**Background**
A consumer toy brand wants a remote-controlled robot figure that changes into a squat vehicle. It is for children of six and over, who play on hard floors indoors and carry the toy about by whatever they can grab. The brand has it made under contract, and already owns the 2.4 GHz remote and the charging lead.

**Goals**
- On its feet, the robot drives at 0.25 m/s or more and turns on the spot. It can also move one foot at least 20 mm past the other without falling.
- A touch on its back starts the change. Either way it takes no more than 4 s, and the toy keeps either form when switched off.
- As a vehicle it still drives, and the robot's chest forms its front.
- A limb blocked during the change must not break the drive.
- Eyes and chest light up, and it plays tunes.
- It runs for 0.85 h of mixed play from a 3.7 V rechargeable supply, and charges within 5 h.

**Constraints**
- 60,000 a year.
- With the arms lowered. Standing: at most 310 mm high, 250 mm wide and 180 mm deep. Folded: at most 180 mm high.
- At most 800 g without the remote.
- The lead gives 5 V and ends in a 3.5 x 1.35 mm barrel plug. The robot must not run while it charges.
- Held by any outer part and shaken, it must bear three times its own weight.
- It must meet EN 71 and EN IEC 62115. The battery may be reached only with a tool.
- Dry rooms, 5 to 35 °C.

---

**What the brief asks of the joints**

I plan for 700 g, or 6.9 N. Three cases set the sizes:
- Rising from the fold. About 0.42 kg sits above the hips on 85 mm legs: 0.42 x 9.81 x 0.085 = 0.35 N m. Legs and tipping torso bring it to about 0.45 N m, an estimate to be tested.
- A blocked fold, which a clutch must limit.
- Shaking: 3 x 6.9 = 21 N on any outer part.

**Moving on two feet**

1. *Wheels in the feet, no true walking.* To lift a foot, the robot would have to shift its weight sideways past the inner edge of the other foot's tyre, 32 mm from the middle. That takes driven ankles that roll, and more motors. Instead each foot has a driven 30 mm tyre and a heel roller 103 mm behind it. Opposite wheel directions turn the robot.

2. *The wheels also make the step.* The legs swing 7.5° each way on the hips, so one foot passes the other by 2 x 85 x sin 7.5° = 22 mm. A strip slides between the feet and keeps them level. A small nib under each toe, 0.8 mm off the floor, stops the robot pitching forward.

3. *A 130 motor and three 10:38 stages per foot.* That is 55:1. At about 190 rpm the tyre runs at 190/60 x π x 30 = 300 mm/s. The planned 0.03 N m gives 2 N per tyre, against well under 1 N of rolling drag. One drive serves both feet, turned over.

**One motor for the whole change**

4. *Linked joints, not a motor at each.* Separate drives at ankles, hips and waist would need position sensing to stay in step. One gearbox between the thighs turns the hips by 85°, and links move the rest:
   - A link in each leg, on 11 mm cranks, makes a parallelogram that keeps pelvis and sole level.
   - A 13 mm crank and a 13 mm lever tip the torso forward as far as the legs lean back.
   - Side links turn the chest back against the torso, so it still looks ahead.

   The hips drop by 85 x (1 - cos 85°) = 78 mm, and the folded toy is about 160 mm high.

5. *Worm first, then spur gears: 40 x 3.8 x 3.8 x 3.6 = 2,079:1.* An all-spur train could sink when switched off. The worm's lead angle is atan(1.57/(π x 6)) = 4.8°, below the friction angle of about 6° at a friction of 0.1. At 30°/s the fold takes 85/30 = 2.8 s.

6. *A clutch that slips at about 0.9 N m at the hips.* It sits two stages before the hips, where torque is 13.7 times smaller. A 20 N spring presses a keyed ring onto six dogs with 55° flanks. Friction moves the limit between 0.7 and 1.3 N m, so it clears the estimated load, and I size the train for 1.3.

7. *A three-ball rocker between the legs.* The gearbox drives the middle ball and each leg hangs on an end ball. So the fold sets the legs' mean angle while the wheels remain free to step.

**Pieces that carry the fold**

8. *Leg links.* At both ends of the fold the crank's lever is 11 x cos 42.5° = 8.1 mm. Half of 1.3 N m gives 650/8.1 = 80 N, and I design for 100 N. The hip pin stands out 14 mm to the link's middle: 100 x 14 / 6.3 mm³ = 220 MPa. It is therefore hardened bolt steel, 4 mm thick.

9. *Hip shaft.* A round 6 mm bar of C45 carries the right leg's torque through two 2 mm spring pins. Each pin end takes 650/6 = 108 N, small against the pin's 2.82 kN rating.

10. *Gears.* The hip gear's teeth take 1,300/14.4 = 90 N. It has module 0.8 and is glass-filled PA6. The feet's gears are acetal, and the worm wheel is plain PA6 against an acetal worm.

**Shells, trims and how they are made**

11. *Injection moulding for all plastic pieces.* At 60,000 sets the moulds pay their way, and they form bosses, pegs and bearings in the same shot. Shells are ABS, mostly 1.8 mm thick, with 1.2° of draft. Feet, legs and arms split lengthwise, with screws from the inner side. Windows and lenses are PC, tyres TPE.

12. *Colour by separate pieces.* Blue trims are moulded in colour, and silver ones are painted before they are fitted.

13. *Steel by duty.* Axles and clutch shaft are cold-headed and knurled. The waist shaft is a 6 mm hexagon bar, which needs no separate key.

**Power, leads and bought parts**

14. *One 3.7 V, 0.5 Ah protected pouch cell*, walled in by ribs. The slide switch gives it either to the robot or to the charger, never both.

15. *Current limits instead of encoders.* Each foot motor is held to 0.67 A and the fold motor to 1.33 A, and feet and fold work in turn. So the limits of the motors at work add up to 1.34 A. Plug and switch are rated 3 A, and a 2 A resettable fuse guards the supply. Two small switches mark the standing, mid-step and folded positions.

16. *Leads.* They run through ankle, leg and waist, with loops for the 45 mm that the fold draws out. Plugs let the back go on once everything inside is in place.

Bought: three 130 motors, cell, 28 mm speaker, switches, socket, LEDs, plain pins, spring pins, O-rings for shoulder friction, screws, capacitors, tape, copper foil and aerial wire.

**Making**
- Injection mould the plastic pieces; paint the silver ones.
- Head and knurl axles and clutch shaft; head and harden the hip pins.
- Cut, drill and tap the hip and waist shafts; coil the clutch spring.
- Populate the main board and the eye board.

**Assembly**
1. Press pinions and worm on the motors; solder on the capacitors.
2. Build the foot drives. Lay link and leads in each leg, then close each foot round leg and drive.
3. Stack the clutch; load the fold gearbox in the standing position and close it.
4. Push on the right leg, hook in the strip, then push on the left leg; screw both to the hip shaft.
5. Load speaker, cell and head in the torso; pin it to the pelvis.
6. Lay in arms and brackets. Fit hood and collar band, plug in the leads, close the back.
7. Cement the chest on last, with its lamps.

**Check against the brief**
- Standing size: met, about 280 x 227 x 159 mm with the arms lowered and the feet together. At full step the depth is 159 + 22 = 181 mm; whether the 180 mm holds there too is a question for the brand. If it does, the legs must swing only 7° each way, for a step of 20.7 mm and a depth just under 180 mm.
- Folded height: met, about 160 mm.
- Step: met, 22 mm. Staying upright: to be tested.
- Speed, and turning on the spot: to be tested; 0.30 m/s calculated.
- Driving when folded: to be tested. The tyres keep about half the weight.
- Change time: to be tested; 2.8 s calculated.
- Chest as the vehicle's front: met.
- Keeping its form when off: to be tested; the worm should lock, but not if grease brings its friction below tan 4.8° x cos 20° = 0.08. If the fold creeps, the worm must be thicker, for a smaller lead angle. Lifted off the floor, the legs can still swing 7.5°; this stays open until the brand has said if it will do. If not, the swing needs a light detent at its middle, which the wheels can overcome.
- Blocked limb: to be tested. A raised arm can meet a foot; then the clutch slips, and the controller stops after 6 s.
- Mass: to be tested; 700 g planned.
- Running time: to be tested. 0.5 Ah / 0.5 A is 1 h, so 0.85 h uses 85% of the cell.
- Charging: to be tested; 0.5 Ah / 0.15 A = 3.3 h plus the taper.
- Plug, and no running on charge: met.
- Remote, touch, lights and tunes: to be tested. Aerial, foil, chest lamps and speaker are drawn, but the boards are bare: controller, radio, amplifier and eye LEDs aren't in the model yet, and must be laid out before release.
- Shaking: to be tested, above all the cemented trims and chest.
- Battery behind screws: met. EN 71 and EN IEC 62115: to be tested.
- Dry rooms, 5 to 35 °C: to be tested. Gears and bearings are greased but not sealed.
- Volume: to be tested on the production tools. Moulding and heading suit it.

Trade-offs I accept: the chest is cemented to its brackets, so a broken one can't be replaced alone. Without encoders, steps are only as even as the floor.

design.py (build123d, millimetres) builds the pieces and their assembly, and ends with product, the parts list, where each made piece names the folder of its shop programs. Part 1 of 4:

FILE: design.py
"""K4 transforming robot toy: it steps and glides on wheels in its feet, and folds into a squat vehicle."""
import math
from functools import cache

from build123d import *


def polar(centre, radius, angle):
    return centre[0] + radius * math.cos(math.radians(angle)), centre[1] + radius * math.sin(math.radians(angle))


def bearing_of(start, end):
    return math.degrees(math.atan2(end[1] - start[1], end[0] - start[0]))


def both(half):
    """A symmetric outline from its right half."""
    return [*half, *[(-p[0], *p[1:]) for p in reversed(half) if p[0]]]


def pair(a, b):
    return [(a, b), (-a, b)]


def oblong(a0, a1, b0, b1):
    return [(a0, b0), (a1, b0), (a1, b1), (a0, b1)]


# ---- Axes. All run along x; places are (y, z) in the standing pose.
LEG_X = 39.5
ANKLE, HIP = (-2, 52), (-2, 137)
KNEE = (-0.5, 99)  # an ornament: thigh and shin are one moulding
WAIST = (-32.5, 160.5)
CHEST_PIVOT = (8, 227)
SHOULDER = (-3, 214)
LINK_FOOT, LINK_HEAD = (-13.5, 163), (26.5, 228.5)
FOLD = 85  # degrees at ankles, hips and waist
STRIDE = 7.5  # degrees that one leg swings forward and the other back in a step

# ---- Mouldings
WALL, RIB, THIN = 1.8, 1.2, 1.4
DRAFT, CORE_DRAFT, BORE_DRAFT, SHUT_DRAFT = 1.2, 0.7, 0.6, 4  # the last for a notch's sides, where the mould's halves shut on each other
PLAY, FIT = 0.25, 0.1  # on the diameter of a moulded pivot, and of a greased one that holds the pose or a mesh
BOND = 0.04  # cement line under a trim
PEG, SEAM, SEAM_DEPTH = 3, 0.6, 0.35
# Bosses and wells for 2.6 mm thread-forming screws
PILOT, CLEAR, BOSS, WELL, WELL_OUT = 2.05, 2.8, 5.4, 5.6, 8.4
SPIGOT, SEAT = 1, 1.6  # a boss enters its well so far, against a floor so thick

# ---- Foot; x from its middle. Outlines are (y, z), layer by layer outward from the seam.
FOOT_TOP, SOLE = 35, 7
FOOT = [(0, [(-62.5, SOLE), (-55.5, 31), (-29, FOOT_TOP), (40, FOOT_TOP), (45, SOLE)]),
        ((20, 18.5), [(-52, SOLE), (-46, 31), (-29, FOOT_TOP), (39, FOOT_TOP), (44, SOLE)]),
        ((25.5, 23.5), [(-49, SOLE), (-43.5, 31), (-29, FOOT_TOP), (33, FOOT_TOP), (38, SOLE)])]
TOE_RIDGE = [(0, [(-63.5, 7.6), (-56.7, 32.3), (-29.5, 35.7), (-29.5, 12)]), (6, [(-62.5, 7.8), (-55.8, 32.1), (-29.7, 35.5), (-29.7, 12.2)])]
HEEL = [(0, [(32, 9), (32, 34.3), (42, 34), (61, 27.5), (87, 27.5), (96, 6), (80, 5), (66, 9.5)]),
        (6, [(32, 9), (32, 34.3), (42, 34), (61, 27.5), (85.5, 27.5), (94.5, 6), (80, 5), (66, 9.5)]),
        (10.5, [(32, 9), (32, 34.3), (42, 34), (61, 27.5), (79, 27.5), (86, 6), (79, 5.5), (66, 9.5)])]
KEEL = [(0, oblong(-47, 32, 3.8, 14)), (22.5, oblong(-46, 30, 3.8, 14))]
SKIDS, SKID = (-35, 27), both([(2, 5.2), (3.2, 8.5)])
NIB = [(-60.5, 0.8), (-56.5, 0.8), (-54, 8.6), (-61, 8.6)]
DISC = (ANKLE[0], 34.5)
DISC_D, DISC_X = 36, 28.2
CHEEK_D, CHEEK_IN, CHEEK_OUT = 51, 19, 24.4
HEEL_DOME, HEEL_DOME_D = (73, 27.5), 17
ROLLER, ROLLER_D, ROLLER_W = (84, 7.5), 15, 6

# ---- Leg; x from its middle
LEG_SIDE, THIGH_SIDE, KNEE_SIDE = 18.4, 13, 16.7
SHIN = [(0, [(-22.3, 37.5, 0.8), (-15.5, 90), (11, 90), (12.5, 70, 8), (12.5, 37.5, 12)]),
        ((16, 12), [(-22, 37.5), (-15.2, 89.5), (10.5, 89.5), (12.5, 70), (12.5, 37.5)]),
        (LEG_SIDE, [(-18.5, 37.5), (-8, 85), (4, 85), (11.5, 70), (11.5, 37.5)])]
KNEE_BARREL = [(29.5, 0), (28.5, 8), (26, 13), (22.5, 15.8), (19.5, KNEE_SIDE)]
THIGH = [(0, [(-14, 84), (-21.5, 116, 14), (-23.5, 146, 10), (-17, 157.3), (6, 157.3), (15, 146, 8), (16.5, 116, 10), (8, 84)]),
         (8.5, [(-11, 86), (-20.5, 117), (-22.5, 145), (-16, 157), (5.5, 157), (14.5, 146), (16, 117), (7, 86)]),
         (THIGH_SIDE, [(-9, 112), (-13.5, 121), (-15, 143), (-11, 153), (4, 153), (11.5, 145), (12.5, 121), (6, 112)])]
PAD_RIM = [(-12.6, 112.4), (-14.7, 142), (-10.8, 155.2), (3.2, 155.2), (7.6, 142), (7.6, 112.4)]
PAD_FOOT = [(6, [(-13, 111), (-15.5, 142), (-12, 156), (4, 156), (8, 142), (8, 111)]), (THIGH_SIDE, PAD_RIM)]
PAD_TAB = [(2, 120.5), (13, 124.5), (13, 137.5), (2, 141.5)]
THIGH_PAD = [(THIGH_SIDE + BOND, PAD_RIM),
             (15, [(-12.5, 112.5), (-14.5, 142), (-10.5, 155), (3, 155), (7.5, 142), (7.5, 112.5)]),
             (LEG_SIDE, [(-10, 113), (-11.5, 139), (-8, 143), (1, 143), (5, 139), (5, 113)])]
GUARD = [(-11, both([(6.5, 109), (9, 94, 9), (5, 79.5, 4)])), ((-24, -22.3), both([(4.6, 105.5), (7, 94), (4, 80.5)]))]
GUARD_TAB = both([(3.7, 74.3), (3.9, 83)])

# ---- Pelvis cover. Outlines are (x, z), layer by layer toward the front.
PELVIS_SIDE = 25.2
PELVIS = [(-3, both([(7, 113.5), (21, 119.5), (PELVIS_SIDE, 129), (PELVIS_SIDE, 155, 1.5)])),
          (-15, both([(7, 114.5), (20.5, 120.5), (25, 130), (25, 154.5)])),
          (-21.5, both([(6, 119.5), (16, 124), (21, 132), (21, 149)])),
          (-25, both([(5, 127), (10, 129), (13, 134), (12, 143)]))]
PELVIS_PAD = [(-3.3, both([(8.5, 113), (19.5, 119), (14.5, 131), (13.5, 145)])), (-18, both([(8, 115), (18.5, 120.5), (14, 131), (13, 144)])),
              (-25.8, both([(6, 125), (13, 127), (13, 133), (12.3, 142)]))]
STRAP = [(-2.7, oblong(-8.5, 8.5, 111.5, 170)), (-17, oblong(-8.3, 8.3, 112.5, 170)), (-27.3, oblong(-8.1, 8.1, 123, 170)),
         (-28.5, oblong(-8, 8, 143, 169.7)), (-36.5, oblong(-7.9, 7.9, 152, 169)), (-40.8, oblong(-7.8, 7.8, 157, 165))]
LEDGE = [(-3.5, oblong(-24.7, 24.7, 149, 167)), (-17, oblong(-24.5, 24.5, 150, 167)), (-21, oblong(-23, 23, 156, 165))]

# ---- Torso. Outlines are (x, z).
TORSO_SEAM, TORSO_SIDE, TORSO_FLOOR, TROUGH = CHEST_PIVOT[0], 32.8, 171, 218.5
TORSO = [(TORSO_SEAM, both([(25, TORSO_FLOOR), (TORSO_SIDE, 187), (TORSO_SIDE, 232)])), (-13, both([(25, TORSO_FLOOR), (TORSO_SIDE, 187), (TORSO_SIDE, 229)])),
         (-30, both([(24.5, TORSO_FLOOR), (29.5, 187), (29.5, 216.5)])), ((-44.5, -46.5), both([(3, TORSO_FLOOR), (8, 187), (8.5, 210.5)]))]
CHEST_SIDE = 44.6
CHEST = [(-2, both([(CHEST_SIDE, 168), (CHEST_SIDE, 234, 4)])), (-17, both([(CHEST_SIDE, 168), (CHEST_SIDE, 227)])),
         (-42, both([(44, 168), (42, 212)])), ((-52.5, -50.5), both([(40, 168), (34, 207)])), ((-58.5, -55), both([(8, 168), (7, 203)]))]
BACK_Y = 38.5
BACK = [((27, 24), both([(53, 119), (51.5, 160, 8), (46, 186, 8), (46, 226)])), ((34, 28), both([(53, 119), (51.5, 160), (46, 186), (46, 226)])),
        (BACK_Y, both([(24, 119.5), (22, 160), (18, 186), (11.5, 225)]))]
HOOD_FOOT = 220
HOOD = [((2, -6.5), both([(TORSO_SIDE, HOOD_FOOT, 0), (32, 251, 8), (30, 264, 2), (15, 278.5, 9), (0, 281.5, 9)])),
        (14, both([(TORSO_SIDE, HOOD_FOOT), (31.5, 250), (28, 262), (14, 274.5), (0, 277)])),
        ((32, 28), both([(32, HOOD_FOOT), (30, 244), (25.5, 256), (12, 266), (0, 268)])),
        ((BACK_Y, 36), both([(12, HOOD_FOOT), (11.5, 240), (10.5, 249), (5.5, 252), (0, 252.5)]))]
RAIL_X = 39.3
RAIL = [(28, both([(12, 123), (10, 152, 9), (8.3, 181), (5.7, 186)])), ((41.5, 36.5), both([(11.5, 123), (9.5, 152), (8, 180.5), (5.3, 185)])),
        ((44.5, 40), both([(6, 123.5), (5.5, 152), (4.8, 177), (3.3, 181)]))]
RAIL_FOOT = [(28, oblong(-13.6, 13.6, 120, 130)), (42, oblong(-13.2, 13.2, 120.3, 129.7)), (45.8, oblong(-6.3, 6.3, 120.6, 129.4))]

# ---- Helmet
HEAD_SEAM = -4
HEAD_RIM = both([(8, 219.5, 3), (19.3, 227, 0.8), (22.3, 240, 0.8), (22.8, 260.5), (12.5, 269)])  # throat, jaw's edge, cheek's ridge, temple and crown
FACE = [(HEAD_SEAM, HEAD_RIM), (-16, both([(7.8, 219.8), (18.7, 226.8), (21.4, 238), (21.6, 259), (12.2, 268.7)])),
        ((-22, -25), both([(7.4, 220), (16.3, 225), (18.3, 232), (17.2, 255), (10, 263.6)])),
        ((-25.5, -30), both([(7, 220.2), (13.6, 223.6), (14, 228.3), (11.5, 252), (7, 257)])),
        ((-30.3, -33), both([(4, 221), (6, 222.4), (6.2, 226.5), (6, 247), (3.5, 250)])), (-33.5, both([(0.8, 236), (1.3, 237), (1.4, 238.5), (1.3, 243), (0.8, 244)]))]
SKULL = [(HEAD_SEAM, HEAD_RIM), (8, both([(7.5, 223.5), (17.5, 229.5), (21, 240), (21.5, 259), (11.5, 267.7)])), (17, both([(4.5, 230.5), (10, 233.5), (12, 239), (12, 253.5), (6, 258)]))]
CHEEK_SIDE = 24.4
CHEEK_PLATE = [(0, both([(19.6, 233), (CHEEK_SIDE, 240.5), (CHEEK_SIDE, 259), (15, 264)])), (5, both([(19.4, 233.3), (24.2, 241.5), (24.2, 258.6), (14.8, 263.7)])),
               (8.3, both([(17.5, 236.5), (24, 243.3), (24, 258), (14.5, 263.3)])), (10.5, both([(16, 238.5), (22.7, 243.6), (22.7, 257.6), (14, 262.6)]))]  # by distance from the seam
EAR, EAR_D = (HEAD_SEAM, 249), 16

# ---- Arm, in its own frame: x out from the seam, origin 3.5 above the middle of the pod. Outlines are (y, z).
ARM_AT, ARM_TILT = (74, -2, 222), 10
POD_AT = (0, -3.5)
POD = [(50.8, 0), (50, 10.8), (41, 16.5)]
POD_IN = [(50.8, 0), (50, 11), (44.5, 15.8), (36.5, 19)]
POD_BAND = [(4, 14, 0), (17, 15.5, 3), (28, 6), (28.5, -13), (18, -28.5, 3), (4, -22, 0)]  # raised, round the back
BAND_SIDE = 9
POD_STRAP = [(0, both([(10.4, 9), (9.6, 22), (0, 24)])), (11.3, both([(10, 9.3), (9.2, 21.6), (0, 23.5)])), (16.4, both([(9, 9.6), (8.3, 16.4), (0, 17.6)]))]  # raised, across the top
POD_NIB = [(0, both([(5.5, -32.5), (8, -16)])), (12.8, both([(4.8, -32), (7.4, -16.3)])), (16.2, both([(3.6, -23.5), (6, -16.6)]))]
UPPER_ARM = [(0, [(-19, -12), (-13.6, -45, 1), (8, -62, 1), (18, -51.5), (18, -12)]),
             (8, [(-18.2, -12), (-12.8, -45), (7.6, -61), (17.7, -51), (17.7, -12)]),
             (11.5, [(-13.5, -13), (-9, -46), (6.5, -57.5), (16, -49.5), (16, -13)])]
ELBOW_STEPS = [[(4, -33), (20.8, -33), (20.2, -43.5), (4, -43.5)], [(4.5, -42.2), (23.2, -42.2), (22.6, -51.5), (10, -61.8), (4.5, -57)]]  # they lie like shingles
ELBOW_ROOT, ELBOW_CREST = 10.6, 9  # each flares from this x at its front to the y where it is widest
ELBOW_FLARE, ELBOW_FLARE_IN = [(11.8, 12.8), (11.2, 13.8)], [(12.6, 15), (11.6, 16.6)]  # x at foot and top
ELBOW_CORE = ((8.2, -57.3), 4)  # place and diameter of a core where the rooms of step and stub meet
# Forearm, in its own frame: origin in the middle of the cuff's front, the hand toward -y
WRIST, FOREARM_DROP = (-21.5, -72.3), 42
CUFF_L, STUB_D = 23.5, 35
CUFF_FRONT, CUFF_BACK = (42, 2.6), (47, 19.5)  # diameter and y at each end of its taper

# ---- Foot fittings
TOE_SLOPE, TOE_RAKE = 0.52, 7 / 24  # of the toe's front, across and upward
TOE_VENTS = [((7.3, 7.3), (13.3, 11.5)), ((15.3, 13.6), (18.8, 16.8)), ((20.8, 18.7), (23.6, 21.4))]  # x of each side, at foot and top
TOE_VENT_Z, RELIEF = (9.3, 28.7), 0.45
FOOT_SCREWS = [(-51.5, 21), (40.5, 21), (79, 20)]
DECK = 34.1
CHEEK_CONE = [(46.8, 20), (46.6, CHEEK_OUT), (37, DISC_X)]
DISC_PEGS = [polar(DISC, 11, angle) for angle in (-40, -140)]
LEG_CRANK = 11  # the leg links make a parallelogram with the legs
ANKLE_PIN, HIP_PIN = polar(ANKLE, LEG_CRANK, -FOLD / 2), polar(HIP, LEG_CRANK, -FOLD / 2)
LUG_IN, LUG_OUT, LUG_PEG_Y, LUG_PEG_Z, LUG_HALF, ANKLE_PIN_L = 2.3, 6.3, 5, 30.5, 8, 10
LUG_DIAMOND = [(1.2, 0), (0.3, 1.5), (-0.3, 1.5), (-1.2, 0), (-0.3, -1.5), (0.3, -1.5)]
STRIP_Y, STRIP_Z, STRIP_PLAY = (-22.5, -14), (10.8, 12.8), 1.4  # the strip's sliding tongue, and its room above and below
HOOK_X, HOOK_TOP = (21, 23), STRIP_Z[1] + 2 * STRIP_PLAY - 0.2  # its hook behind the right foot's wall
STRIP_HALF, STRIP_LOW, STRIP_LIP, STRIP_TOP, STRIP_SWEEP = LEG_X - 25.8, 5.5, 7, STRIP_Z[1] + 0.1, 0.38  # its chevron runs back by this share of x
STRIP_NOSE, STRIP_TAIL = (-35.5, -33.6, -31), -12.3  # y in the middle: of the lip, and of the slope's foot and top
STRIP_PADS, STRIP_KEYS, STRIP_PANELS = [(3, 6.8), (8.2, 12)], [(2.6, 5.4), (6.2, 8.8), (9.6, 12)], [(2.2, 8.6), (9.8, 12.6)]
TENON_Y, TENON_Z, TENON_END = (-22.2, -9.2), (8.6, 12), 15  # and its tenon in the left foot
STEP = 2 * (HIP[1] - ANKLE[1]) * math.sin(math.radians(STRIDE))

# ---- Foot drive: 130 motor and three spur stages of 10 : 38, 55 to 1
MODULE, PINION, WHEEL, SHIFT, BACKLASH = 0.5, 10, 38, 0.4, 0.12
STAGE = MODULE * (PINION + WHEEL) / 2
TYRE_D, TYRE_W, RIM_D, WHEEL_X = 30, 12, 24, -1.5
AXLE = (-19, TYRE_D / 2)  # folded, the tyres keep 53% of the weight, enough to drag the heel rollers round
IDLER_2, IDLER_1, DRIVE_MOTOR = [(AXLE[0] + k * STAGE, AXLE[1]) for k in (1, 2, 3)]
DRIVE_SCREWS = [(AXLE[0] - TYRE_D / 2 - 3.6, AXLE[1]), (DRIVE_MOTOR[0] + 15.3, AXLE[1])]
DRIVE_PLATE, DRIVE_RIM, DRIVE_WALL, DRIVE_D = 5.5, 16, 1.5, 23.8
GEAR_W, PINION_W, IDLER_X, AXLE_GEAR_X = 2.2, 3, (7.3, 10), 12.7
GEAR_PIN, GEAR_PIN_L, GEAR_PIN_X, AXLE_D, AXLE_L, AXLE_CHAMFER = 1.5, 10, (4.5, 6.5), 2.5, 25, 0.25
RUN, GRIP, LIGHT_GRIP = 0.15, 0.04, 0.02  # play in a gear's bore; interference of a knurled shaft that carries torque, and of a pin
GATE_AT, GATE_POCKET, GATE_SUNK = (5.2, 0), 2.4, 0.25
MOTOR_D, MOTOR_FLATS, MOTOR_L, MOTOR_BOSS, MOTOR_SHAFT, MOTOR_TABS = 20.1, 15.1, 25, 6.1, 2, 6.6

# ---- Leg fittings
LEG_SCREWS = [(-15.5, 144), (-9, 96), (11, 112.5)]
SLOT_HALF, SLOT_TOP, ANKLE_FIT = 7.2, 70.4, 0.18  # the weight takes up the ankle's play
SHAFT_D, SHAFT_SEAT, HUB_D = 6, 9, 10.8  # the hip shaft's bright bar, and where its screws bear in the legs
SHAFT_TAP, SHAFT_DRILL = 9, 11
SLEEVE_D, SLEEVE_KEY, KEY_L = 10.4, 9, 6.4  # journal and hexagon key of each leg
COVER_SCREW, COVER_SEAMS = (8.5, 131), (118.5, 141)
COVER_SPIGOT, COVER_SPIGOT_L = 8.1, 2  # stands in the hip screw's counterbore, so the cover can't turn on its screw
KNEE_DISC_D, KNEE_RECESS, GUARD_PEG = 17, 1.2, 100
LEG_WIRE = polar(HIP, 9.5, 80)
LINK_HALF, LINK_FLANGE, LINK_HUB, LINK_PIN = 2, 3.5, 5.3, 3
HIP_PIN_D, HIP_PIN_L, HIP_PIN_X, HIP_PIN_POINT = 4, 30, 14, 1.2
LEG_LINK = [(3.7, 44.6), (8.5, 44.6), (7.8, 54), (6.6, 60), (6.6, 70), (1, 70), (2.2, 60), (3.3, 54)]
LINK_BOW = [(6.6, 66), (6.6, 70), (3.5, 81), (3.4, 105), (4.1, 109.5), (7, 115), (9, 121), (9, 128),
            (3.8, 128), (3.8, 121), (0.6, 116.5), (-3.3, 108), (-3.3, 80), (1, 66)]  # round the knee and the screws
LINK_GROOVE = [(3.8, 72), (1.7, 80.7), (1.6, 105.2), (2.4, 110), (5.2, 115.8), (5.6, 118.5), (2.1, 115.6), (-1.5, 107.6), (-1.5, 80.3), (1.1, 72)]

# ---- Fold gearbox: worm 1 : 40, then 10 : 38 twice and 10 : 36, 2079 to 1. Teeth, pins and clutch are greased
BIG_MODULE, HIP_TEETH, WORM_TEETH, WORM_D, WORM_L, WORM_X = 0.8, 36, 40, 6, 12.5, 4
HIP_MESH, SECOND_MESH = 58, 153  # bearings from hip to first pin, and from first pin to second
PIN_1 = polar(HIP, BIG_MODULE * (PINION + HIP_TEETH) / 2, HIP_MESH)
PIN_2 = polar(PIN_1, STAGE, SECOND_MESH)
FOLD_MOTOR = (WORM_X, PIN_1[0] + (MODULE * WORM_TEETH + WORM_D) / 2, 142)
WORM_Z = FOLD_MOTOR[2] + 2
CRADLE_Z = FOLD_MOTOR[2] - 19.5  # the cradle's ribs grip the motor's steel can, above its smaller end cap
FOLD_PIN, PIN_1_X, CLUTCH_SHAFT, PIN_2_X, CLUTCH_COLLAR = 2.5, (-22, 13), 2, (-22, 10), (3.2, 1)
HIP_GEAR_X, THIRD_X, SECOND_X, FIRST_X = (-12, -4.2), (-4.4, -12.4, -18.8), (-0.9, 2.1), (-1.1, 2.5, 5.5)
CASE_WALL, CASE_SIDE, CASE_BOSS, GEAR_BOSS, NOSE_X, NOSE_END = 1.6, 21.4, 25.5, 23, 3.9, 6.05
CASE_MAIN = [(-13.4, 125.6, 6), (6, 122.5), (24, 122.5), (24, 169.9), (-17.6, 169.9), (-17.6, 157), (-13.4, 150)]
CASE_MOTOR = [(0, 122), (0.5, 111.4), (33, 111.4, 5), (33, 156), (22, 163), (0, 163)]
CASE_NOSE = [(-12, 138), (-12, 167.2), (-34, 167.2), (-37.5, 163), (-35.5, 156)]
CASE_HUMP, CASE_HUMP_X, MOTOR_HUMP_X = 34.6, 18.8, 13.4  # the humps hold the balance and the hip gear
CASE_SCREWS = [(19.3, 165.3), (5, 116.8), (28.8, 151.5)]
CLEATS, CLEAT_GAP = [((3.2, 158), 90), ((-5, 166.4), 0)], 1.8  # middle and bearing of the ribs that grip a leg's lead
# Slip clutch between the second gear and its pinion: 20 N of spring press a keyed ring onto the pinion's dogs, and the shaft's collar takes the reaction.
# Only the ring slides. It lets go at 0.9 N m at the hips (0.7 to 1.3 for friction 0.05 to 0.25), twice the fold's load.
DOGS, DOG_H, DOG_FLANK, DOG_D = 6, 0.9, 55, (5.2, 8.4)
DOG_DISC_X, DOG_RING_X, CUP_D, RING_KEYS, RING_KEY = (-12, -10.7), (-9.8, -8.3), (8.9, 11.7), 3, 2.4
SPRING_D, SPRING_WIRE, SPRING_COILS, SPRING_FREE, SPRING_X = 8, 0.8, 4, 14.5, (DOG_RING_X[1], SECOND_X[0])
# A crank, link and lever tip the torso forward as far as the legs lean back. The lever's sector shuts the gearbox's top as the torso lifts off it
WAIST_CRANK, ARM_X, WAIST_LINK_X, CRANK_PIN, CRANK_KEY = 13, (-1, 3), (-3.7, -1.2), 3.6, 9.4
CRANK_MIDDLE = bearing_of(HIP, WAIST) + math.degrees(math.acos(2 * WAIST_CRANK / math.dist(HIP, WAIST)))
CRANK_END, LEVER_END = polar(HIP, WAIST_CRANK, CRANK_MIDDLE + FOLD / 2), polar(WAIST, WAIST_CRANK, CRANK_MIDDLE - 180 - FOLD / 2)
SECTOR_R, SECTOR, JOURNAL = 16.6, (-60, 10), 9.6
WAIST_AF, LUG_X, WAIST_PIN_X = 6, (8.3, 15.6), 14.6  # hexagon bar, pressed through lever and lugs
# Balance: the crank drives the middle ball of a rocker, and each leg hangs on an end ball. So the fold sets the legs' mean angle,
# and the wheels can step the feet past each other until an arm meets the crank's post
HIP_SHAFT_X = (-LEG_X - SHAFT_SEAT, LEG_X + SHAFT_SEAT + 0.1)  # both screws seat on the shaft's ends: the right leg turns with it, the left one swings
ROCKER_R, ROCKER_X, ROCKER_ARM, BALL, BALL_END, BALL_EYE, PLATE_HALF = 11.4, 10.1, 4, 4.6, 1.6, 7.4, 1.2
POST, POST_R, ROCKER_BEARING = 5.6, 11, 238
POST_BEARING = ROCKER_BEARING + STRIDE + math.degrees(math.asin((BALL_EYE + POST) / 2 / POST_R))
POST_AT, ROCKER_AT = polar((0, 0), POST_R, POST_BEARING), polar((0, 0), ROCKER_R, ROCKER_BEARING)
CROSS_PIN, CROSS_PIN_L, CROSS_PIN_WALL, CROSS_PIN_BEARING, PIN_HUB = 2, 10, 0.4, ROCKER_BEARING + 90, 13.4  # spring pins ISO 8752
CROSS_PIN_X = (ROCKER_X - PLATE_HALF - 1.15, HIP_GEAR_X[0] - 1.15)
# Two switches lie on one pair of pegs. The balance plate, which turns with the crank, holds the first down for the last 4 degrees of standing up.
# Standing, the left leg's sleeve changes the second at the middle of the stride, so the wheels can close the step before each fold;
# off the stand, the same switch marks the last 4 degrees of the fold. The controller runs those degrees by time
CAM_R, CAM_LIFT, CAM_RAMP, SWITCH_BEARING = 5.8, 1.2, 18, 92
STAND_LOBE, STEP_LOBE, FOLDED_LOBE = (-20, -3.5), (-22, -6.7), (FOLD + 3, FOLD + 19)  # their tops, in degrees from the plungers
SWITCH_SIZE, SWITCH_PITCH, PLUNGER_AT, PLUNGER_FREE, PLUNGER_TRIP, PLUNGER_PUSH = (12.8, 6.5, 5.8), 6.5, 1.5, 5.9, 0.5, 0.75
SWITCH_R = CAM_R + CAM_LIFT - PLUNGER_PUSH + PLUNGER_FREE
SWITCH_PEGS = [polar(polar(HIP, SWITCH_R, SWITCH_BEARING), PLUNGER_AT + way * SWITCH_PITCH / 2, SWITCH_BEARING - 90) for way in (-1, 1)]
SWITCH_DIAMOND = [(0.8, 0), (0.3, 0.95), (-0.3, 0.95), (-0.8, 0), (-0.3, -0.95), (0.3, -0.95)]  # the second peg only stops them turning
EYE_D, EYE_BORE, EYE_T, EYE_SEAT, EYE_X = 10, 5.2, 4, 2.4, (25.8, 46.3)  # side links

# ---- Torso fittings
BELLY_SCREWS, BACK_SCREWS, COLLAR_SCREWS = pair(21, 177), pair(39.2, 199), pair(25.4, 224)
BELLY_CORNER = [(18.6, 170), (18.6, 176), (23, 179.3), (29, 176.8), (29, 170)]
LINER_SCREW, RAIL_SCREW, CANOPY_SCREW = (17.2, 127), (RAIL_X, 149.5), (0, 273)
BELLY_JOINT, COLLAR_JOINT, BACK_JOINT, LINER_Y, LINER_JOINT, RAIL_JOINT, CANOPY_JOINT = 19, -9, 26.5, 24, 33.5, 36.4, -3.5
NECK_HALF, NECK_Y, NECK_LOW = 6, (-11, TORSO_SEAM - 0.2), TROUGH - WALL - 0.2
SHOULDER_D, SHOULDER_NECK, SHOULDER_WALL, COLLAR_D, COLLAR_T, RING_CORD, RING_GAP = 11, 15, 29.2, 14.3, 3, 2, 1.6  # the hub's collar bears inside the torso
RING_FACE = TORSO_SIDE - 0.25 + RING_GAP
PIVOT_D = 5
SPEAKER, SPEAKER_Y, SPEAKER_D, SPEAKER_H = (0, 194), -35, 28, 5
CELL_SIZE, CELL_Y, CELL_Z, TAPE = (20, 42, 7), -29.5, 174.6, 1
CELL_RIB, CELL_TOP = (10.6, 11.8), CELL_Z + CELL_SIZE[2] + 0.2  # floor, ribs and shelf wall the cell in
WIRE_SLOT, WIRE_HOLE = (12.5, LUG_X[1] + 0.1), (WAIST[0] + 6.5, -18)  # leads are laid in the slot, and the back panel shuts it down to a hole
SKIRT_X, SKIRT_REAR = (24, 25.3), (13, 140.5)  # skirts hang from the belly and the back panel, and shut the waist's sides
SKIRT_HEM = [(WIRE_HOLE[0] - THIN, 167.1), (-9.2, 159.8), (-3.4, 155.5)]  # y and z of its steps, behind the side link's boss and the pelvis cover
BELLY_LIP = [(-38.6, both([(0, 169), (11, 170.5), (11, 173)])), (-44.2, both([(0, 169.1), (2.6, 169.5), (2.6, 172.8)]))]
BOARD_X, BOARD_Z, BOARD_Y, BOARD_T, BOARD_SCREWS = 28, (183.4, 218), 24.4, 1.6, [*pair(24, 187), *pair(24, 209.5)]
POWER_SWITCH, CHARGE_SOCKET, SWITCH_TRAVEL, KNOB = (-11.5, 209.5), (8.5, 209.5), 4, 7
SWITCH_PINS, SOCKET_PINS, PIN_HOLE, LEAD_HOLE = (-4.7, 0, 4.7), (-2, 2), 1.6, 0.7
PLUGS = {"cell": (0, 209.5, 2, 2.5), "fold": (12.4, 187, 6, 2), "left": (1.4, 187, 2, 2), "lamps": (-7.6, 187, 4, 2), "right": (-16.6, 187, 2, 2),
         "speaker": (23.5, 198.5, 2, 2), "eyes": (23.5, 192.7, 2, 2)}  # x, z, pins and pitch
TOUCH_LEAD, AERIAL, EYE_LEADS = (0, 215), (-26, 202), pair(1.5, 238.5)
TOUCH_PAD, TOUCH_SIZE = (0, 193), (20, 18, 0.1)  # behind the fingerprint mark
WING_TOP = 211.6
CANOPY = both([(26.8, 222.2, 0.3), (27.2, 245, 8), (26, 258, 4), (22.5, 265.3, 4), (12, 273.7, 8), (0, 276.6, 8)])
HOOD_HEM = [(31.5, 241), (26, 252), (21, 258), (12, 265.3), (8.5, 280), (45, 280), (45, 241)]
COLLAR_BAND = both([(7.3, -43.8), (22.9, -28), (22.9, -16), (20, -16), (20, -26.4), (6, -40.2)])
NECK_OPENING = both([(33.4, 5), (33.2, -17), (31, -31.5), (10, -48.5)])
CHEST_HEM = [(0, 190), (-11, 189.4), (-26, 185.5), (-50, 183.5), (-57, 180), (-70, 179.5), (-70, 160), (0, 160)]
LENS = [(15.2, 187), (30.8, 190.8), (32.8, 194), (33.2, 200), (28.8, 199.8), (15.3, 191.7)]
LAMP, LAMP_Y, LAMP_D, LAMP_L, LAMP_LEADS = (26.5, 194.5), -46.6, 3, 4.3, 2.54  # a 3 mm LED in a sleeve behind each lens
CREST = [(-49, both([(10.6, 180), (7.4, 208.5)])), ((-59, -55.6), both([(10.3, 180.2), (7.1, 207.8)])), ((-62.5, -59), both([(0.8, 180.6), (0.6, 204.3)]))]
CREST_PEGS = [(-53.7, 186), (-51.9, 196)]
BRACKET_X, BRACKET = (33.2, 46), [(-1.8, 222.8), (8, 223), (31.5, 224.8, 4), (31.5, 233.5, 3), (-1.8, 233.8)]
BRACKET_TONGUE = [(-16, 223.1), (1, 223.1), (1, 231.9), (-2, 231.9), (-16, 225)]  # cemented to the chest's roof and side
TONGUE_CORE, TONGUE_SIDE = [(-11.5, 224.6), (2, 224.6), (2, 230.2), (-2, 230.2), (-11.5, 225.7)], 2.4
LAMP_WAY, LAMP_SLIT = (-8, 225.6), 1.4  # a lamp's lead rises through a notch to here, and lies in a slit to the pivot's bore

# ---- Helmet fittings
VISOR = [(-35, both([(5.5, 229.2), (16, 229.8, 6), (25, 235.5, 6), (32, 246.6), (25.2, 260.4), (13, 261), (7.3, 251)])),
         (-13, both([(3, 235.5), (8.7, 236), (13.6, 239.3), (18, 246.2), (14, 253.4), (8.6, 254.2), (5.8, 249.2)]))]
BROW = both([(6.8, 251), (11, 258.4), (11.3, 272), (9.3, 272), (4.2, 258.6)])
HEAD_CREST, HEAD_CREST_H = both([(4, 258.8), (9.1, 272)]), 0.95
CHIN = both([(6.3, 217), (6.3, 225), (4.6, 231.1)])
CHIN_SIDE = [(-26, 218.7), (-31, 219.4), (-34.2, 225), (-33.7, 232), (-26, 232)]
HEAD_SCREWS, HEAD_JOINT, EYE_SCREWS = [(0, 257), (0, 229.5)], -13.5, pair(7, 241)
EYE_BOARD, EYE_BOARD_Y = (15, 235.5, 251), HEAD_SEAM

# ---- Arm fittings
ARM_SCREWS = [(-17.5, 5), (17.5, 5), (1.5, -41)]
POD_SIDE, POD_INSIDE = POD[-1][1], POD_IN[-1][1]
PLATE = both([(12, 14.6, 1), (16.8, 9.5, 1), (16.5, -8, 10), (5, -19.6, 6)])
PLATE_WAIST = both([(11.3, 14.3), (12.4, 8.8), (12.3, -6), (4.2, -15)])
PLATE_TOP = both([(10.3, 13.5, 1.2), (11, -5, 8), (4, -13.5, 5)])
PLATE_X, PLATE_PEGS, SHOULDER_DOME, BUTTON_R = 21.5, [(0, 9), (0, -9)], (18, 3.4), 28
HUB_PEG, HUB_FLANGE, NECK_END = 12.5, 1.8, 51.3
CUFF_PANELS, CUFF_PANEL_Y, CUFF_PANEL_HALF, CUFF_PANEL_DEPTH, CUFF_PEG = (45, 90, 135), (3.8, 18.2), 10, 0.6, 19
HAND_SIDE, HAND_PEGS, GUN_PEGS = 9.5, [(-5, 0), (-12, 0)], [(-10, -4.5), (-10, 4.5)]
BARREL, MUZZLE_END, MUZZLE_RIBS = [(21.5, 0), (21, -7.5), (19.2, -8.5), (18.8, -15), (16, -15.5), (15.8, -19.5)], -27.5, 18
SHIELD = [(-0.7, -16, 0.8), (-0.7, 16, 0.8), (-20, 17, 14), (-34, 0, 5), (-20, -17, 14)]
SHIELD_X, GUN_X, GUN_Y, PRONG_Z, PRONG_D, PRONG_END = 13, 19.3, (-22, -3), 4.7, 5, -40
# The left hand curls round the green insert. Its mould parts on the knuckle's axis
HAND_Y, HAND_Z, PALM_X, KNUCKLE, KNUCKLE_D = (-27.5, -1.3), (-10.5, 8.5), 2.5, (6.3, -19), 6
FINGERS, FINGER_ROOT, FINGER_BEND, FINGER_TIP = 4, -20, -1.5, -5.8
THUMB = [(PALM_X + 0.5, oblong(-13, -1.5, 5, 8.3)), (0.5, oblong(-10.5, -1.7, 5.1, 8.2)), (-3.5, oblong(-10.2, -2.2, 5.3, 8.1)), (-5.5, oblong(-8, -4.5, 5.4, 8))]
WRIST_HALF, WRIST_Y = 6.5, (-0.8, 1.62, 3.2)  # the tenon that passes the cuff's wall, between a collar and a flange
INSERT = [[(PALM_X, oblong(-9.5, -1.8, -7, 4.8)), (-4.5, oblong(-9.2, -2, -6.8, 4.6)), (-8.5, oblong(-8, -3, -4, 2))],
          [(PALM_X, oblong(-17.5, -4, -5.6, 2.6)), (-3.3, oblong(-17.2, -4.2, -5.4, 2.4)), (-6, oblong(-15.8, -4.4, -3.4, 0.6))]]
INSERT_RIBS = (-11.3, -13.7)

# ---- Bought parts
SCREW_D, SCREW_L, SCREW_HEAD, MACHINE_HEAD, WASHER_HEAD = 2.6, 8, (4.9, 2.16), (8, 1), (7, 0.6)
SLIDE_SWITCH, LEVER, SOCKET = (12.7, 6.9, 8), (4, 3, 4), (6.4, 6.4, 10)
CAPACITOR_D, CAPACITOR_T, CAPACITOR_AT, CAPACITOR_LEAD = 4, 2.3, 5.8, 0.5  # on each motor's end cap, beside its boss
AERIAL_D, AERIAL_L = 0.6, 31  # a quarter wave at 2.4 GHz
BASED = (Align.CENTER, Align.CENTER, Align.MIN)


def spot(axis, a, b, h):
    """The point at (a, b) on the level h of an axis."""
    return Vector(*{"x": (h, a, b), "y": (a, h, b), "z": (a, b, h)}[axis])


def normals(points):
    """The inward normal of each side of an outline."""
    sides = list(zip(points, points[1:] + points[:1]))
    turn = math.copysign(1, sum(p[0] * q[1] - q[0] * p[1] for p, q in sides))
    return [Vector(p[1] - q[1], q[0] - p[0]).normalized() * turn for p, q in sides]


def inset(points, by):
    """An outline moved inward: by one distance, or at each corner by one for the side before and one for the side after."""
    ways, out = normals(points), []
    for k, p in enumerate(points):
        before, after = by[k] if isinstance(by, list) else (by, by)
        mean, half = (ways[k - 1] + ways[k]) / 2, (ways[k - 1] - ways[k]) / 2
        move = mean * ((before + after) / 2 / mean.dot(mean)) + half * ((before - after) / 2 / max(half.dot(half), 0.03))
        out.append((p[0] + move.X, p[1] + move.Y, *p[2:]))
    return out


def runs(lengths, rounds):
    """The straights and roundings along a chain of sides, each as its control places (number of the side plus a share of it)."""
    cuts = []
    for k, length in enumerate(lengths):
        a, b = rounds[k] / length, rounds[k + 1] / length
        cuts.append((k + a / (a + b),) * 2 if a + b > 0.9 else (k + a, k + 1 - b))
    after = [c[0] for c in cuts[1:]] + [cuts[0][0] + len(cuts)]
    return [run for k, (a, b) in enumerate(cuts) for run in [(a, b)] * (b > a) + [(b, k + 1, after[k])] * bool(rounds[k + 1])]


def lofted(axis, layers, corner=0.0, blend=0.0, edge=0.0, wall=0.0, draft=DRAFT):
    """A drafted solid through contour layers (level, outline), from its rim to its crown. A level may be two, at the outline's foot and top.
    corner rounds the outlines (a point's third number overrides it), blend the creases between layers, edge the crown.
    With wall: the room inside, open past the rim; a negative wall gives the solid grown by so much."""
    outlines = [[p[:2] for p in points] for _, points in layers]
    count, last = len(outlines[0]), len(layers) - 1
    planes = []
    for (level, _), points in zip(layers, outlines):
        (h0, h1), low, high = level if isinstance(level, tuple) else (level, level), min(p[1] for p in points), max(p[1] for p in points)
        planes.append([h0 - low * (h1 - h0) / (high - low), (h1 - h0) / (high - low)])
    height = lambda k, p: planes[k][0] + planes[k][1] * p[1]
    up = math.copysign(1, height(last, outlines[last][0]) - height(0, outlines[0][0]))
    rise = lambda k, i: max(up * (height(k + 1, outlines[k + 1][i]) - height(k, outlines[k][i])), 0.05)

    def leans(k, ways):
        steps = [Vector(*q) - Vector(*p) for p, q in zip(outlines[k], outlines[k + 1])]
        return [[way.dot(step) / rise(k, i) for way in (ways[i - 1], ways[i])] for i, step in enumerate(steps)]

    def give_draft():
        for k in range(last):
            for j in (k, k + 1, k, k + 1):
                short = [[max(math.tan(math.radians(draft)) - s, 0) * rise(k, i) for s in two] for i, two in enumerate(leans(k, normals(outlines[j])))]
                outlines[k + 1] = inset(outlines[k + 1], short)

    give_draft()
    corners = [p[2] if len(p) > 2 else corner for p in layers[0][1]]
    blends = [0, *(blend if isinstance(blend, list) else [blend] * (last - 1)), 0]
    sides = [sum(math.dist(o[i], o[(i + 1) % count]) for o in outlines) / len(outlines) for i in range(count)]
    spans = [sum(math.hypot(math.dist(outlines[k][i], outlines[k + 1][i]), rise(k, i)) for i in range(count)) / count for k in range(last)]
    if wall:
        slopes = [[leans(j, normals(outlines[k])) for j in {max(k - 1, 0), min(k, last - 1)}] for k in range(last + 1)]
        drops = [1.0] * (last + 1)
        for k in range(last - 1, 0, -1):
            mitre = max((a + b) / (math.hypot(1, a) + math.hypot(1, b)) for lo, hi in zip(*slopes[k]) for a, b in zip(lo, hi))
            drops[k] = max(mitre, drops[k + 1] - 0.2 * min(rise(k, i) for i in range(count)))
        for k in range(last + 1):
            drop = wall * drops[k] if k else max(wall, 0) * 0.3 + 0.5
            pick = max if wall > 0 else min
            outlines[k] = inset(outlines[k], [[pick(wall * math.hypot(1, s[i][j]) - drop * s[i][j] for s in slopes[k]) for j in (0, 1)] for i in range(count)])
            planes[k][0] -= up * drop
        give_draft()
    if wall >= RIB:
        corners, blends, edge = [r * (r > 2) for r in corners], [r * (r > 2) for r in blends], max(edge - wall, 0) * (edge > 2)
    if edge:
        outlines, planes, spans, blends = outlines + [inset(outlines[-1], edge)], planes + planes[-1:], spans + [edge], blends[:-1] + [edge, 0]
    grid = [[spot(axis, *p, height(k, p)) for p in points] for k, points in enumerate(outlines)]

    def at(v, u):
        k, i = min(int(v), len(grid) - 2), int(u)
        lower, upper = (row[i % count] + (row[(i + 1) % count] - row[i % count]) * (u - i) for row in grid[k:k + 2])
        return lower + (upper - lower) * (v - k)

    around, faces = runs(sides, corners + corners[:1]), []
    for vs in runs(spans, blends):
        for us in around:
            net = [[at(v, u) for u in us] for v in vs]
            a, b, c, d = net[0][0], net[0][-1], net[-1][-1], net[-1][0]
            flat = len(vs) == len(us) == 2 and abs((c - a).cross(d - b).normalized().dot(b - a)) < 1e-8
            faces.append(Face(Wire.make_polygon([a, b, c, d])) if flat else Face.make_bezier_surface(net))
    for v in (0, len(grid) - 1):
        faces.append(Face(Wire([(Edge.make_line if len(us) == 2 else Edge.make_bezier)(*(at(v, u) for u in us)) for us in around])))
    return Solid(Shell(faces)).fix()


def prism(axis, points, root, tip, corner=0.0, edge=0.0, draft=DRAFT):
    """An outline drawn from root to tip, narrowing by the draft."""
    return lofted(axis, [(root, points), (tip, points)], corner, 0, edge, 0, draft)


def widening(axis, points, tip, root, corner=0.0, draft=CORE_DRAFT):
    """A rib or window that has its outline at tip and widens toward root."""
    return lofted(axis, [(root, inset(points, -abs(root - tip) * math.tan(math.radians(draft)))), (tip, points)], corner, draft=0)


def turned(axis, centre, profile):
    """A solid of revolution from (diameter, level) points; it is closed on its axis unless the last point is the first."""
    rim = [spot(axis, *polar(centre, d / 2, 37), h) for d, h in profile]
    ends = [spot(axis, *centre, h) for d, h in (profile[-1], profile[0]) if d]
    outline = rim[:-1] if profile[0] == profile[-1] else rim + ends
    return Solid.revolve(Face(Wire.make_polygon(outline)), 360, Axis(spot(axis, *centre, 0), spot(axis, 0, 0, 1)))


def drafted(d, length, draft=CORE_DRAFT):
    return d + 2 * abs(length) * math.tan(math.radians(draft))


def post(axis, centre, d, tip, root):
    """A boss or core pin of diameter d at its tip, with draft."""
    return turned(axis, centre, [(d, tip), (drafted(d, root - tip), root)])


def pin(axis, centre, d, start, end):
    return turned(axis, centre, [(d, start), (d, end)])


def pilot(axis, centre, tip, depth, d=PILOT):
    """A cored hole with a lead-in at tip; depth has its direction."""
    way = math.copysign(1, depth)
    return turned(axis, centre, [(d + 0.9, tip - way * 0.2), (d, tip + way * 0.25), (drafted(d, depth, -BORE_DRAFT), tip + depth)])


def boss(axis, centre, tip, root, d=BOSS, bore=PILOT):
    """A screw boss, cored toward its root as far as a core pin goes."""
    return post(axis, centre, d, tip, root) - pilot(axis, centre, tip, math.copysign(min(abs(root - tip) + 1, 9 * bore), root - tip), bore)


def well(axis, centre, face, out, spigot=SPIGOT):
    """What is cored out of a screw well whose foot lies at face: the socket for the boss, the hole and the room for head and driver."""
    way = math.copysign(1, out - face)
    floor = face + way * (spigot + SEAT)
    socket = [(WELL + 0.2, face - way * 0.5), (WELL, face + way * spigot), (CLEAR, face + way * spigot)] if spigot else [(CLEAR, face - way * 0.5)]
    return turned(axis, centre, [*socket, (CLEAR, floor), (WELL, floor), (drafted(WELL, out - floor), out)])


def ring_seam(axis, centre, d, face, inward):
    """A shallow round groove in a face."""
    out, floor = face - inward * 0.1, face + inward * SEAM_DEPTH
    return turned(axis, centre, [(d + 2 * SEAM, out), (d + SEAM, floor), (d - SEAM, floor), (d - 2 * SEAM, out), (d + 2 * SEAM, out)])


def hexagon(centre, across, turn=0):
    return [polar(centre, across / math.sqrt(3), turn + 60 * k) for k in range(6)]


def slot(axis, a, b, width, root, tip, draft=DRAFT):
    """A bar with round ends at a and b, narrowing from root to tip."""
    return bar(axis, [(a, width), (b, width)], root, tip, draft)

def bar(axis, rounds, root, tip, draft=DRAFT):
    """The drafted convex outline round circles (centre, diameter), listed anticlockwise."""
    def outline(level):
        less, edges = abs(level - root) * math.tan(math.radians(draft)), []
        ways = [bearing_of(p, q) - math.degrees(math.acos((d - e) / 2 / math.dist(p, q))) for (p, d), (q, e) in zip(rounds, rounds[1:] + rounds[:1])]
        for k, (centre, d) in enumerate(rounds):
            on = lambda angle, c=centre, d=d: spot(axis, *polar(c, d / 2 - less, angle), level)
            sweep = (ways[k] - ways[k - 1]) % 360
            edges += [Edge.make_three_point_arc(on(ways[k - 1]), on(ways[k] - sweep / 2), on(ways[k])), Edge.make_line(on(ways[k]), on(ways[k], *rounds[(k + 1) % len(rounds)]))]
        return Wire(edges)

    return Solid.make_loft([outline(root), outline(tip)], ruled=True)


def dome(d, height, wall=0.0):
    """A spherical cap on z = 0, or the room under it."""
    radius = (d * d / 4 + height * height) / (2 * height)
    centre, low = height - radius, -0.5 * bool(wall)
    start = math.degrees(math.asin((low - centre) / (radius - wall)))
    arc = [spot("y", *polar((0, centre), radius - wall, angle), 0) for angle in (start, (start + 90) / 2, 90)]
    rim = [Edge.make_three_point_arc(*arc), Edge.make_line(arc[2], (0, 0, low)), Edge.make_line((0, 0, low), arc[0])]
    return Solid.revolve(Face(Wire(rim)), 360, Axis.Z)


def room_box(x0, x1, y0, y1, z0, z1):
    return Solid.make_box(abs(x1 - x0), abs(y1 - y0), abs(z1 - z0), Plane((min(x0, x1), min(y0, y1), min(z0, z1))))


def other_hand(shape):
    return shape.mirror(Plane.YZ)


def octagon(d):
    return [polar((0, 0), d / 2 / math.cos(math.pi / 8) * 0.997, 22.5 + 45 * k) for k in range(8)]


def barrel(centre, profile, side=1, wall=0.0, blend=5.0):
    """A rounded drum along x from (diameter, level) rows."""
    return lofted("x", [(side * h, [(centre[0] + a, centre[1] + b) for a, b in octagon(d)]) for d, h in profile], 50, blend, 0, wall)


def foot_skin(wall=0.0):
    return [lofted("x", FOOT, 1.2, 3, 1.2, wall), lofted("x", TOE_RIDGE, 1, 0, 0.6, wall), lofted("x", HEEL, 1.5, 4, 1, wall), lofted("x", KEEL, 2, 0, 1, wall)]


@cache
def leg_skin(wall=0.0):
    return [lofted("x", SHIN, 4, 1, 1.2, wall), lofted("x", THIGH, 5, 8, 2, wall), barrel(KNEE, KNEE_BARREL, 1, wall)]


def pelvis_skin(wall=0.0):
    return [lofted("y", PELVIS, 9, 9, 0, wall), lofted("y", STRAP, 1.2, 7, 0, wall), lofted("y", LEDGE, 1, 3, 0, wall)]


@cache
def torso_skin(wall=0.0):
    return lofted("y", TORSO, 2, [6, 3], 0, wall)


@cache
def chest_skin(wall=0.0):
    return lofted("y", CHEST, 1, [12, 9, 2.5], 0, wall)


@cache
def back_skin(wall=0.0):
    return lofted("y", BACK, 1.2, 1.5, 0, wall)


@cache
def hood_skin(wall=0.0):
    return lofted("y", HOOD, 2, [12, 6], 0, wall)


@cache
def face_skin(wall=0.0):
    return lofted("y", FACE, 20, [20, 20, 1.5, 20], 0, wall)


@cache
def skull_skin(wall=0.0):
    return lofted("y", SKULL, 20, 20, 0, wall)


def arm_skin(pod, wall=0.0):
    return [barrel(POD_AT, pod, 1, wall, 1.2), lofted("x", UPPER_ARM, 1.5, 1, 0.8, wall)]


def gear_face(teeth, level, module=MODULE, phase=0.0):
    """An involute gear across x with a tooth at phase; pinions are shifted out and their wheels in, and they share the backlash."""
    shift, pressure = SHIFT if teeth < 17 else -SHIFT, math.radians(20)
    pitch = module * teeth / 2
    base, root, tip = pitch * math.cos(pressure), pitch + module * (shift - 1.25), pitch + module * (shift + (0.8 if teeth < 17 else 1))
    thick = module * (math.pi / 2 + 2 * shift * math.tan(pressure)) - BACKLASH * (1 if teeth == WORM_TEETH else 0.5) * module / MODULE
    roll = lambda r: math.tan(a := math.acos(min(base / r, 1))) - a
    half = lambda r: math.degrees(thick / 2 / pitch + roll(pitch) - roll(r))
    edges, radii = [], (root, (max(root, base) + tip) / 2, tip)
    for k in range(teeth):
        middle = phase + 360 * k / teeth
        rising, falling = ([spot("x", *polar((0, 0), r, middle + way * half(r)), level) for r in radii[::-way]] for way in (-1, 1))
        after = spot("x", *polar((0, 0), root, middle + 360 / teeth - half(root)), level)
        edges += [Edge.make_three_point_arc(*rising), Edge.make_line(rising[2], falling[0]), Edge.make_three_point_arc(*falling), Edge.make_line(falling[2], after)]
    return Face(Wire(edges))


def bore(centre, d, start, end):
    """A through hole along x with a lead-in at start."""
    way = math.copysign(1, end - start)
    return turned("x", centre, [(d + 0.9, start - way * 0.2), (d, start + way * 0.25), (d, end + way * 0.2)])


def journal(centre, d, start, end):
    """A drafted bearing along x, of diameter d at its end."""
    way, mouth = math.copysign(1, end - start), drafted(d, end - start, BORE_DRAFT)
    return turned("x", centre, [(mouth + 0.9, start - way * 0.2), (mouth, start + way * 0.25), (d, end + way * 0.2)])


def long_bore(centre, d, start, end, land):
    """A through hole along x that has its size over a land, and draft from there to both ends."""
    way, (first, last) = math.copysign(1, end - start), land
    mouth, tail = drafted(d, first - start, BORE_DRAFT), drafted(d, end - last, BORE_DRAFT)
    return turned("x", centre, [(mouth + 0.9, start - way * 0.2), (mouth, start + way * 0.25), (d, first), (d, last), (tail, end + way * 0.2)])


def spigots(places):
    """The ends of the screw bosses that stand past a seam at x = 0."""
    return [boss("x", at, -SPIGOT, 30) & room_box(-2, 0, at[0] - 5, at[0] + 5, at[1] - 5, at[1] + 5) for at in places]


def toe_vent(inner, outer):
    """One of the shallow panels on the toe."""
    face = lambda x, z: FOOT[0][1][0][0] + (z - SOLE) * TOE_RAKE + x * TOE_SLOPE
    outline = lambda xs, more: [(-70, TOE_VENT_Z[0]), *[(face(x, z) + more, z) for x, z in zip(xs, TOE_VENT_Z)], (-70, TOE_VENT_Z[1])]
    step = RELIEF / TOE_SLOPE
    return lofted("x", [(tuple(x + 1.2 for x in outer), outline(outer, 0.05)), (tuple(x - step for x in outer), outline(outer, 0)), (inner, outline(inner, RELIEF))])


@cache
def foot_shell():
    """What both halves of a foot share, on the +x side of its seam."""
    deck = widening("x", oblong(DISC[0] - 30, DISC[0] + 30, DECK - WALL + 0.2, DECK), -2, 30)
    ends = 32 * math.tan(math.radians(SHUT_DRAFT))
    above = lofted("x", [(x, oblong(DISC[0] - half, DISC[0] + half, DECK, 70)) for x, half in ((-2, 27.5), (30, 27.5 - ends))], draft=CORE_DRAFT)
    with BuildPart() as shell:
        add(foot_skin())
        add(lofted("x", [(0, NIB), (2, NIB)], 1.5, 0, 0.6))
        add(turned("x", DISC, CHEEK_CONE))
        add(post("x", DISC, CHEEK_D, CHEEK_OUT, CHEEK_IN - 1) & room_box(0, 30, -40, 40, DECK - 1, 70))
        add(above & room_box(-3, CHEEK_IN, -40, 40, 0, 80), mode=Mode.SUBTRACT)
        add(post("x", DISC, CHEEK_D - 2 * WALL, CHEEK_OUT - WALL, 10) & above, mode=Mode.SUBTRACT)
        add([toe_vent(*sides) for sides in TOE_VENTS], mode=Mode.SUBTRACT)
    with BuildPart() as room:
        add(foot_skin(WALL))
        add(turned("x", DISC, [(43.4, 12), (42.8, CHEEK_OUT - 0.8), (35.8, DISC_X - WALL)]))
        add(deck, mode=Mode.SUBTRACT)
        add([boss("x", (ANKLE_PIN[0] + y, LUG_PEG_Z), LUG_OUT + 0.1, 30, 5.6, PEG + 0.05) for y in (-LUG_PEG_Y, LUG_PEG_Y)], mode=Mode.SUBTRACT)
        add(post("x", ROLLER, 5.4, ROLLER_W / 2 + 0.3, 14), mode=Mode.SUBTRACT)
    with BuildPart() as ways:
        add(prism("x", oblong(ANKLE_PIN[0] - LUG_HALF - 0.4, ANKLE_PIN[0] + LUG_HALF + 0.4, 31, 37), -1, LUG_OUT + 0.1))
        add(prism("x", oblong(ROLLER[0] - 8.4, ROLLER[0] + 8.4, 2, 10.7), -1, ROLLER_W / 2 + 0.3, draft=SHUT_DRAFT))
        add(prism("x", oblong(HEEL_DOME[0] - 1.6, HEEL_DOME[0] + 1.6, 25, 29), -1, PEG / 2 + BOND))
        add(pin("x", ROLLER, 2 - LIGHT_GRIP, 0, 7.3))
        add([pin("x", at, PEG + 0.1, DISC_X - WALL - 0.5, DISC_X + 1) for at in DISC_PEGS])
    return shell.part, room.part, ways.solids()


def make_foot_outer():
    skin, room, ways = foot_shell()
    lid = DRIVE_RIM + DRIVE_WALL
    with BuildPart() as foot:
        add([skin, *(Pos(0, y, 0) * prism("x", SKID, 20, 24.6, 0.8, 0.4) for y in SKIDS)])
        with BuildPart(mode=Mode.SUBTRACT):
            add(room)
            add([boss("x", at, -SPIGOT, 30) for at in FOOT_SCREWS] + [post("x", at, BOSS, lid, 30) for at in DRIVE_SCREWS], mode=Mode.SUBTRACT)
        add(ways + [pilot("x", at, lid, SCREW_L + 0.6 - RIB - DRIVE_WALL) for at in DRIVE_SCREWS], mode=Mode.SUBTRACT)
        add(prism("x", oblong(AXLE[0] - 13.4, DRIVE_MOTOR[0] + 10.9, 1, 8.4), -1, lid + 0.4, draft=SHUT_DRAFT), mode=Mode.SUBTRACT)
        add(spigots(FOOT_SCREWS))
        add(turned("x", ANKLE, [(BOSS, -SPIGOT), (BOSS + 0.05, 0), (WELL_OUT, 0), (drafted(WELL_OUT, DISC_X), DISC_X - 0.3)]) & turned("x", DISC, [(60, -2), (46, CHEEK_OUT - 0.5), (36.6, DISC_X - 0.5)]))
        add([pilot("x", ANKLE, -SPIGOT, 10), post("x", ANKLE, BOSS - 0.4, 8, 32)], mode=Mode.SUBTRACT)
    return foot.part


def foot_inner(strip_way, *socket):
    """As it lies in the right foot: the screws go in from between the feet."""
    skin, room, ways = foot_shell()
    with BuildPart() as foot:
        add(skin)
        with BuildPart(mode=Mode.SUBTRACT):
            add(room)
            add([*socket, *(post("x", at, WELL_OUT, -2, 30) for at in FOOT_SCREWS)], mode=Mode.SUBTRACT)
            add(widening("x", oblong(DRIVE_MOTOR[0] - 0.7, DRIVE_MOTOR[0] + 0.7, 2, 11.7), MOTOR_L - DRIVE_PLATE + 0.1, 30), mode=Mode.SUBTRACT)
        add(ways, mode=Mode.SUBTRACT)
        add(prism("x", oblong(AXLE[0] - 13.4, AXLE[0] + 13.4, 2, 7.9), -1, TYRE_W / 2 - WHEEL_X + 1, draft=SHUT_DRAFT), mode=Mode.SUBTRACT)
        add(strip_way, mode=Mode.SUBTRACT)
        add(post("x", ANKLE, WELL_OUT, 0, DISC_X - 0.3) & turned("x", DISC, [(60, -2), (46, CHEEK_OUT - 0.5), (36.6, DISC_X - 0.5)]))
        add([well("x", at, 0, 32) for at in [*FOOT_SCREWS, ANKLE]], mode=Mode.SUBTRACT)
    return foot.part


def make_foot_inner():
    """The strip's tongue slides in its slot for a whole step each way. If a step is left a degree open, the tongue meets the slot's edge
    only after 28 degrees of fold, where it is steep enough to push the step shut."""
    return foot_inner(widening("x", oblong(STRIP_Y[0] - STEP - PLAY, STRIP_Y[1] + STEP + PLAY, STRIP_Z[0] - STRIP_PLAY, STRIP_Z[1] + STRIP_PLAY), 28, 22))


def make_foot_outer_right():
    return mirror(make_foot_outer(), Plane.YZ)


def make_foot_inner_left():
    """A tunnel on two ledges holds the strip's tenon."""
    (front, rear), (low, top) = TENON_Y, TENON_Z
    tunnel = widening("x", oblong(front - THIN, rear + THIN, 2, top + THIN), TENON_END, 30) - widening("x", oblong(front + THIN, rear - THIN, 1, low + 1), 31, TENON_END - 1)
    return mirror(foot_inner(widening("x", inset(oblong(*TENON_Y, *TENON_Z), -BOND), 27, TENON_END - 1), tunnel), Plane.YZ)


def make_ankle_ring():
    """The silver arch on a cheek, about the disc's middle."""
    low, top = CHEEK_OUT + 0.12, DISC_X + 1.3
    section = [(46.7, low), (50.4, low), (50.3, low + 0.9), (38.4, top), (DISC_D + 0.3, top), (DISC_D + 0.2, DISC_X + BOND), (37.1, DISC_X + BOND), (46.7, low)]
    with BuildPart() as ring:
        add(turned("x", (0, 0), section))
        add(prism("x", oblong(-30, 30, 0.3, 30), CHEEK_OUT - 1, 32), mode=Mode.INTERSECT)
    return ring.part


def make_ankle_disc():
    top = DISC_X + 1.7
    step = [(-19, 1.6), (-3, 1.6), (3, -2.4), (19, -2.4), (19, -1.6), (3.3, -1.6), (-2.7, 2.4), (-19, 2.4)]
    with BuildPart() as disc:
        add(turned("x", (0, 0), [(DISC_D, DISC_X + BOND), (DISC_D - 0.1, top - 0.5), (DISC_D - 1, top)]))
        add([pin("x", (y - DISC[0], z - DISC[1]), PEG, DISC_X - 2.5, DISC_X + 0.5) for y, z in DISC_PEGS])
        add(prism("x", step, top + 0.5, top - 0.3, draft=3), mode=Mode.SUBTRACT)
    return disc.part


def screw_gap():
    return post("x", (0, ANKLE[1] - DISC[1]), drafted(WELL, DISC_X), DISC_X - 4, 33)


def make_inner_ankle_ring():
    with BuildPart() as ring:
        add(make_ankle_ring())
        add(screw_gap(), mode=Mode.SUBTRACT)
    return ring.part


def make_inner_ankle_disc():
    with BuildPart() as disc:
        add(make_ankle_disc())
        add(screw_gap(), mode=Mode.SUBTRACT)
    return disc.part


def make_heel_dome():
    with BuildPart() as cap:
        add(dome(HEEL_DOME_D, 6))
        add(dome(HEEL_DOME_D, 6, THIN), mode=Mode.SUBTRACT)
        add(turned("z", (0, 0), [(PEG - 0.6, -2.3), (PEG, -2), (PEG + 0.02, 0), (PEG + 0.2, 5.2)]))
    return cap.part


def make_roller():
    half = ROLLER_W / 2
    with BuildPart() as roller:
        add(turned("x", (0, 0), [(5.5, 1), (10, 1), (10.2, half), (ROLLER_D - 2, half), (ROLLER_D - 0.4, 1.5), (ROLLER_D, 0),
                                 (ROLLER_D - 0.4, -1.5), (ROLLER_D - 2, -half), (10.2, -half), (10, -1), (5.5, -1), (5.5, 1)]))
        add(turned("x", (0, 0), [(5.3, -half), (5.6, 0), (5.3, half)]))
        add(bore((0, 0), 2 + PLAY, half, -half), mode=Mode.SUBTRACT)
    return roller.part
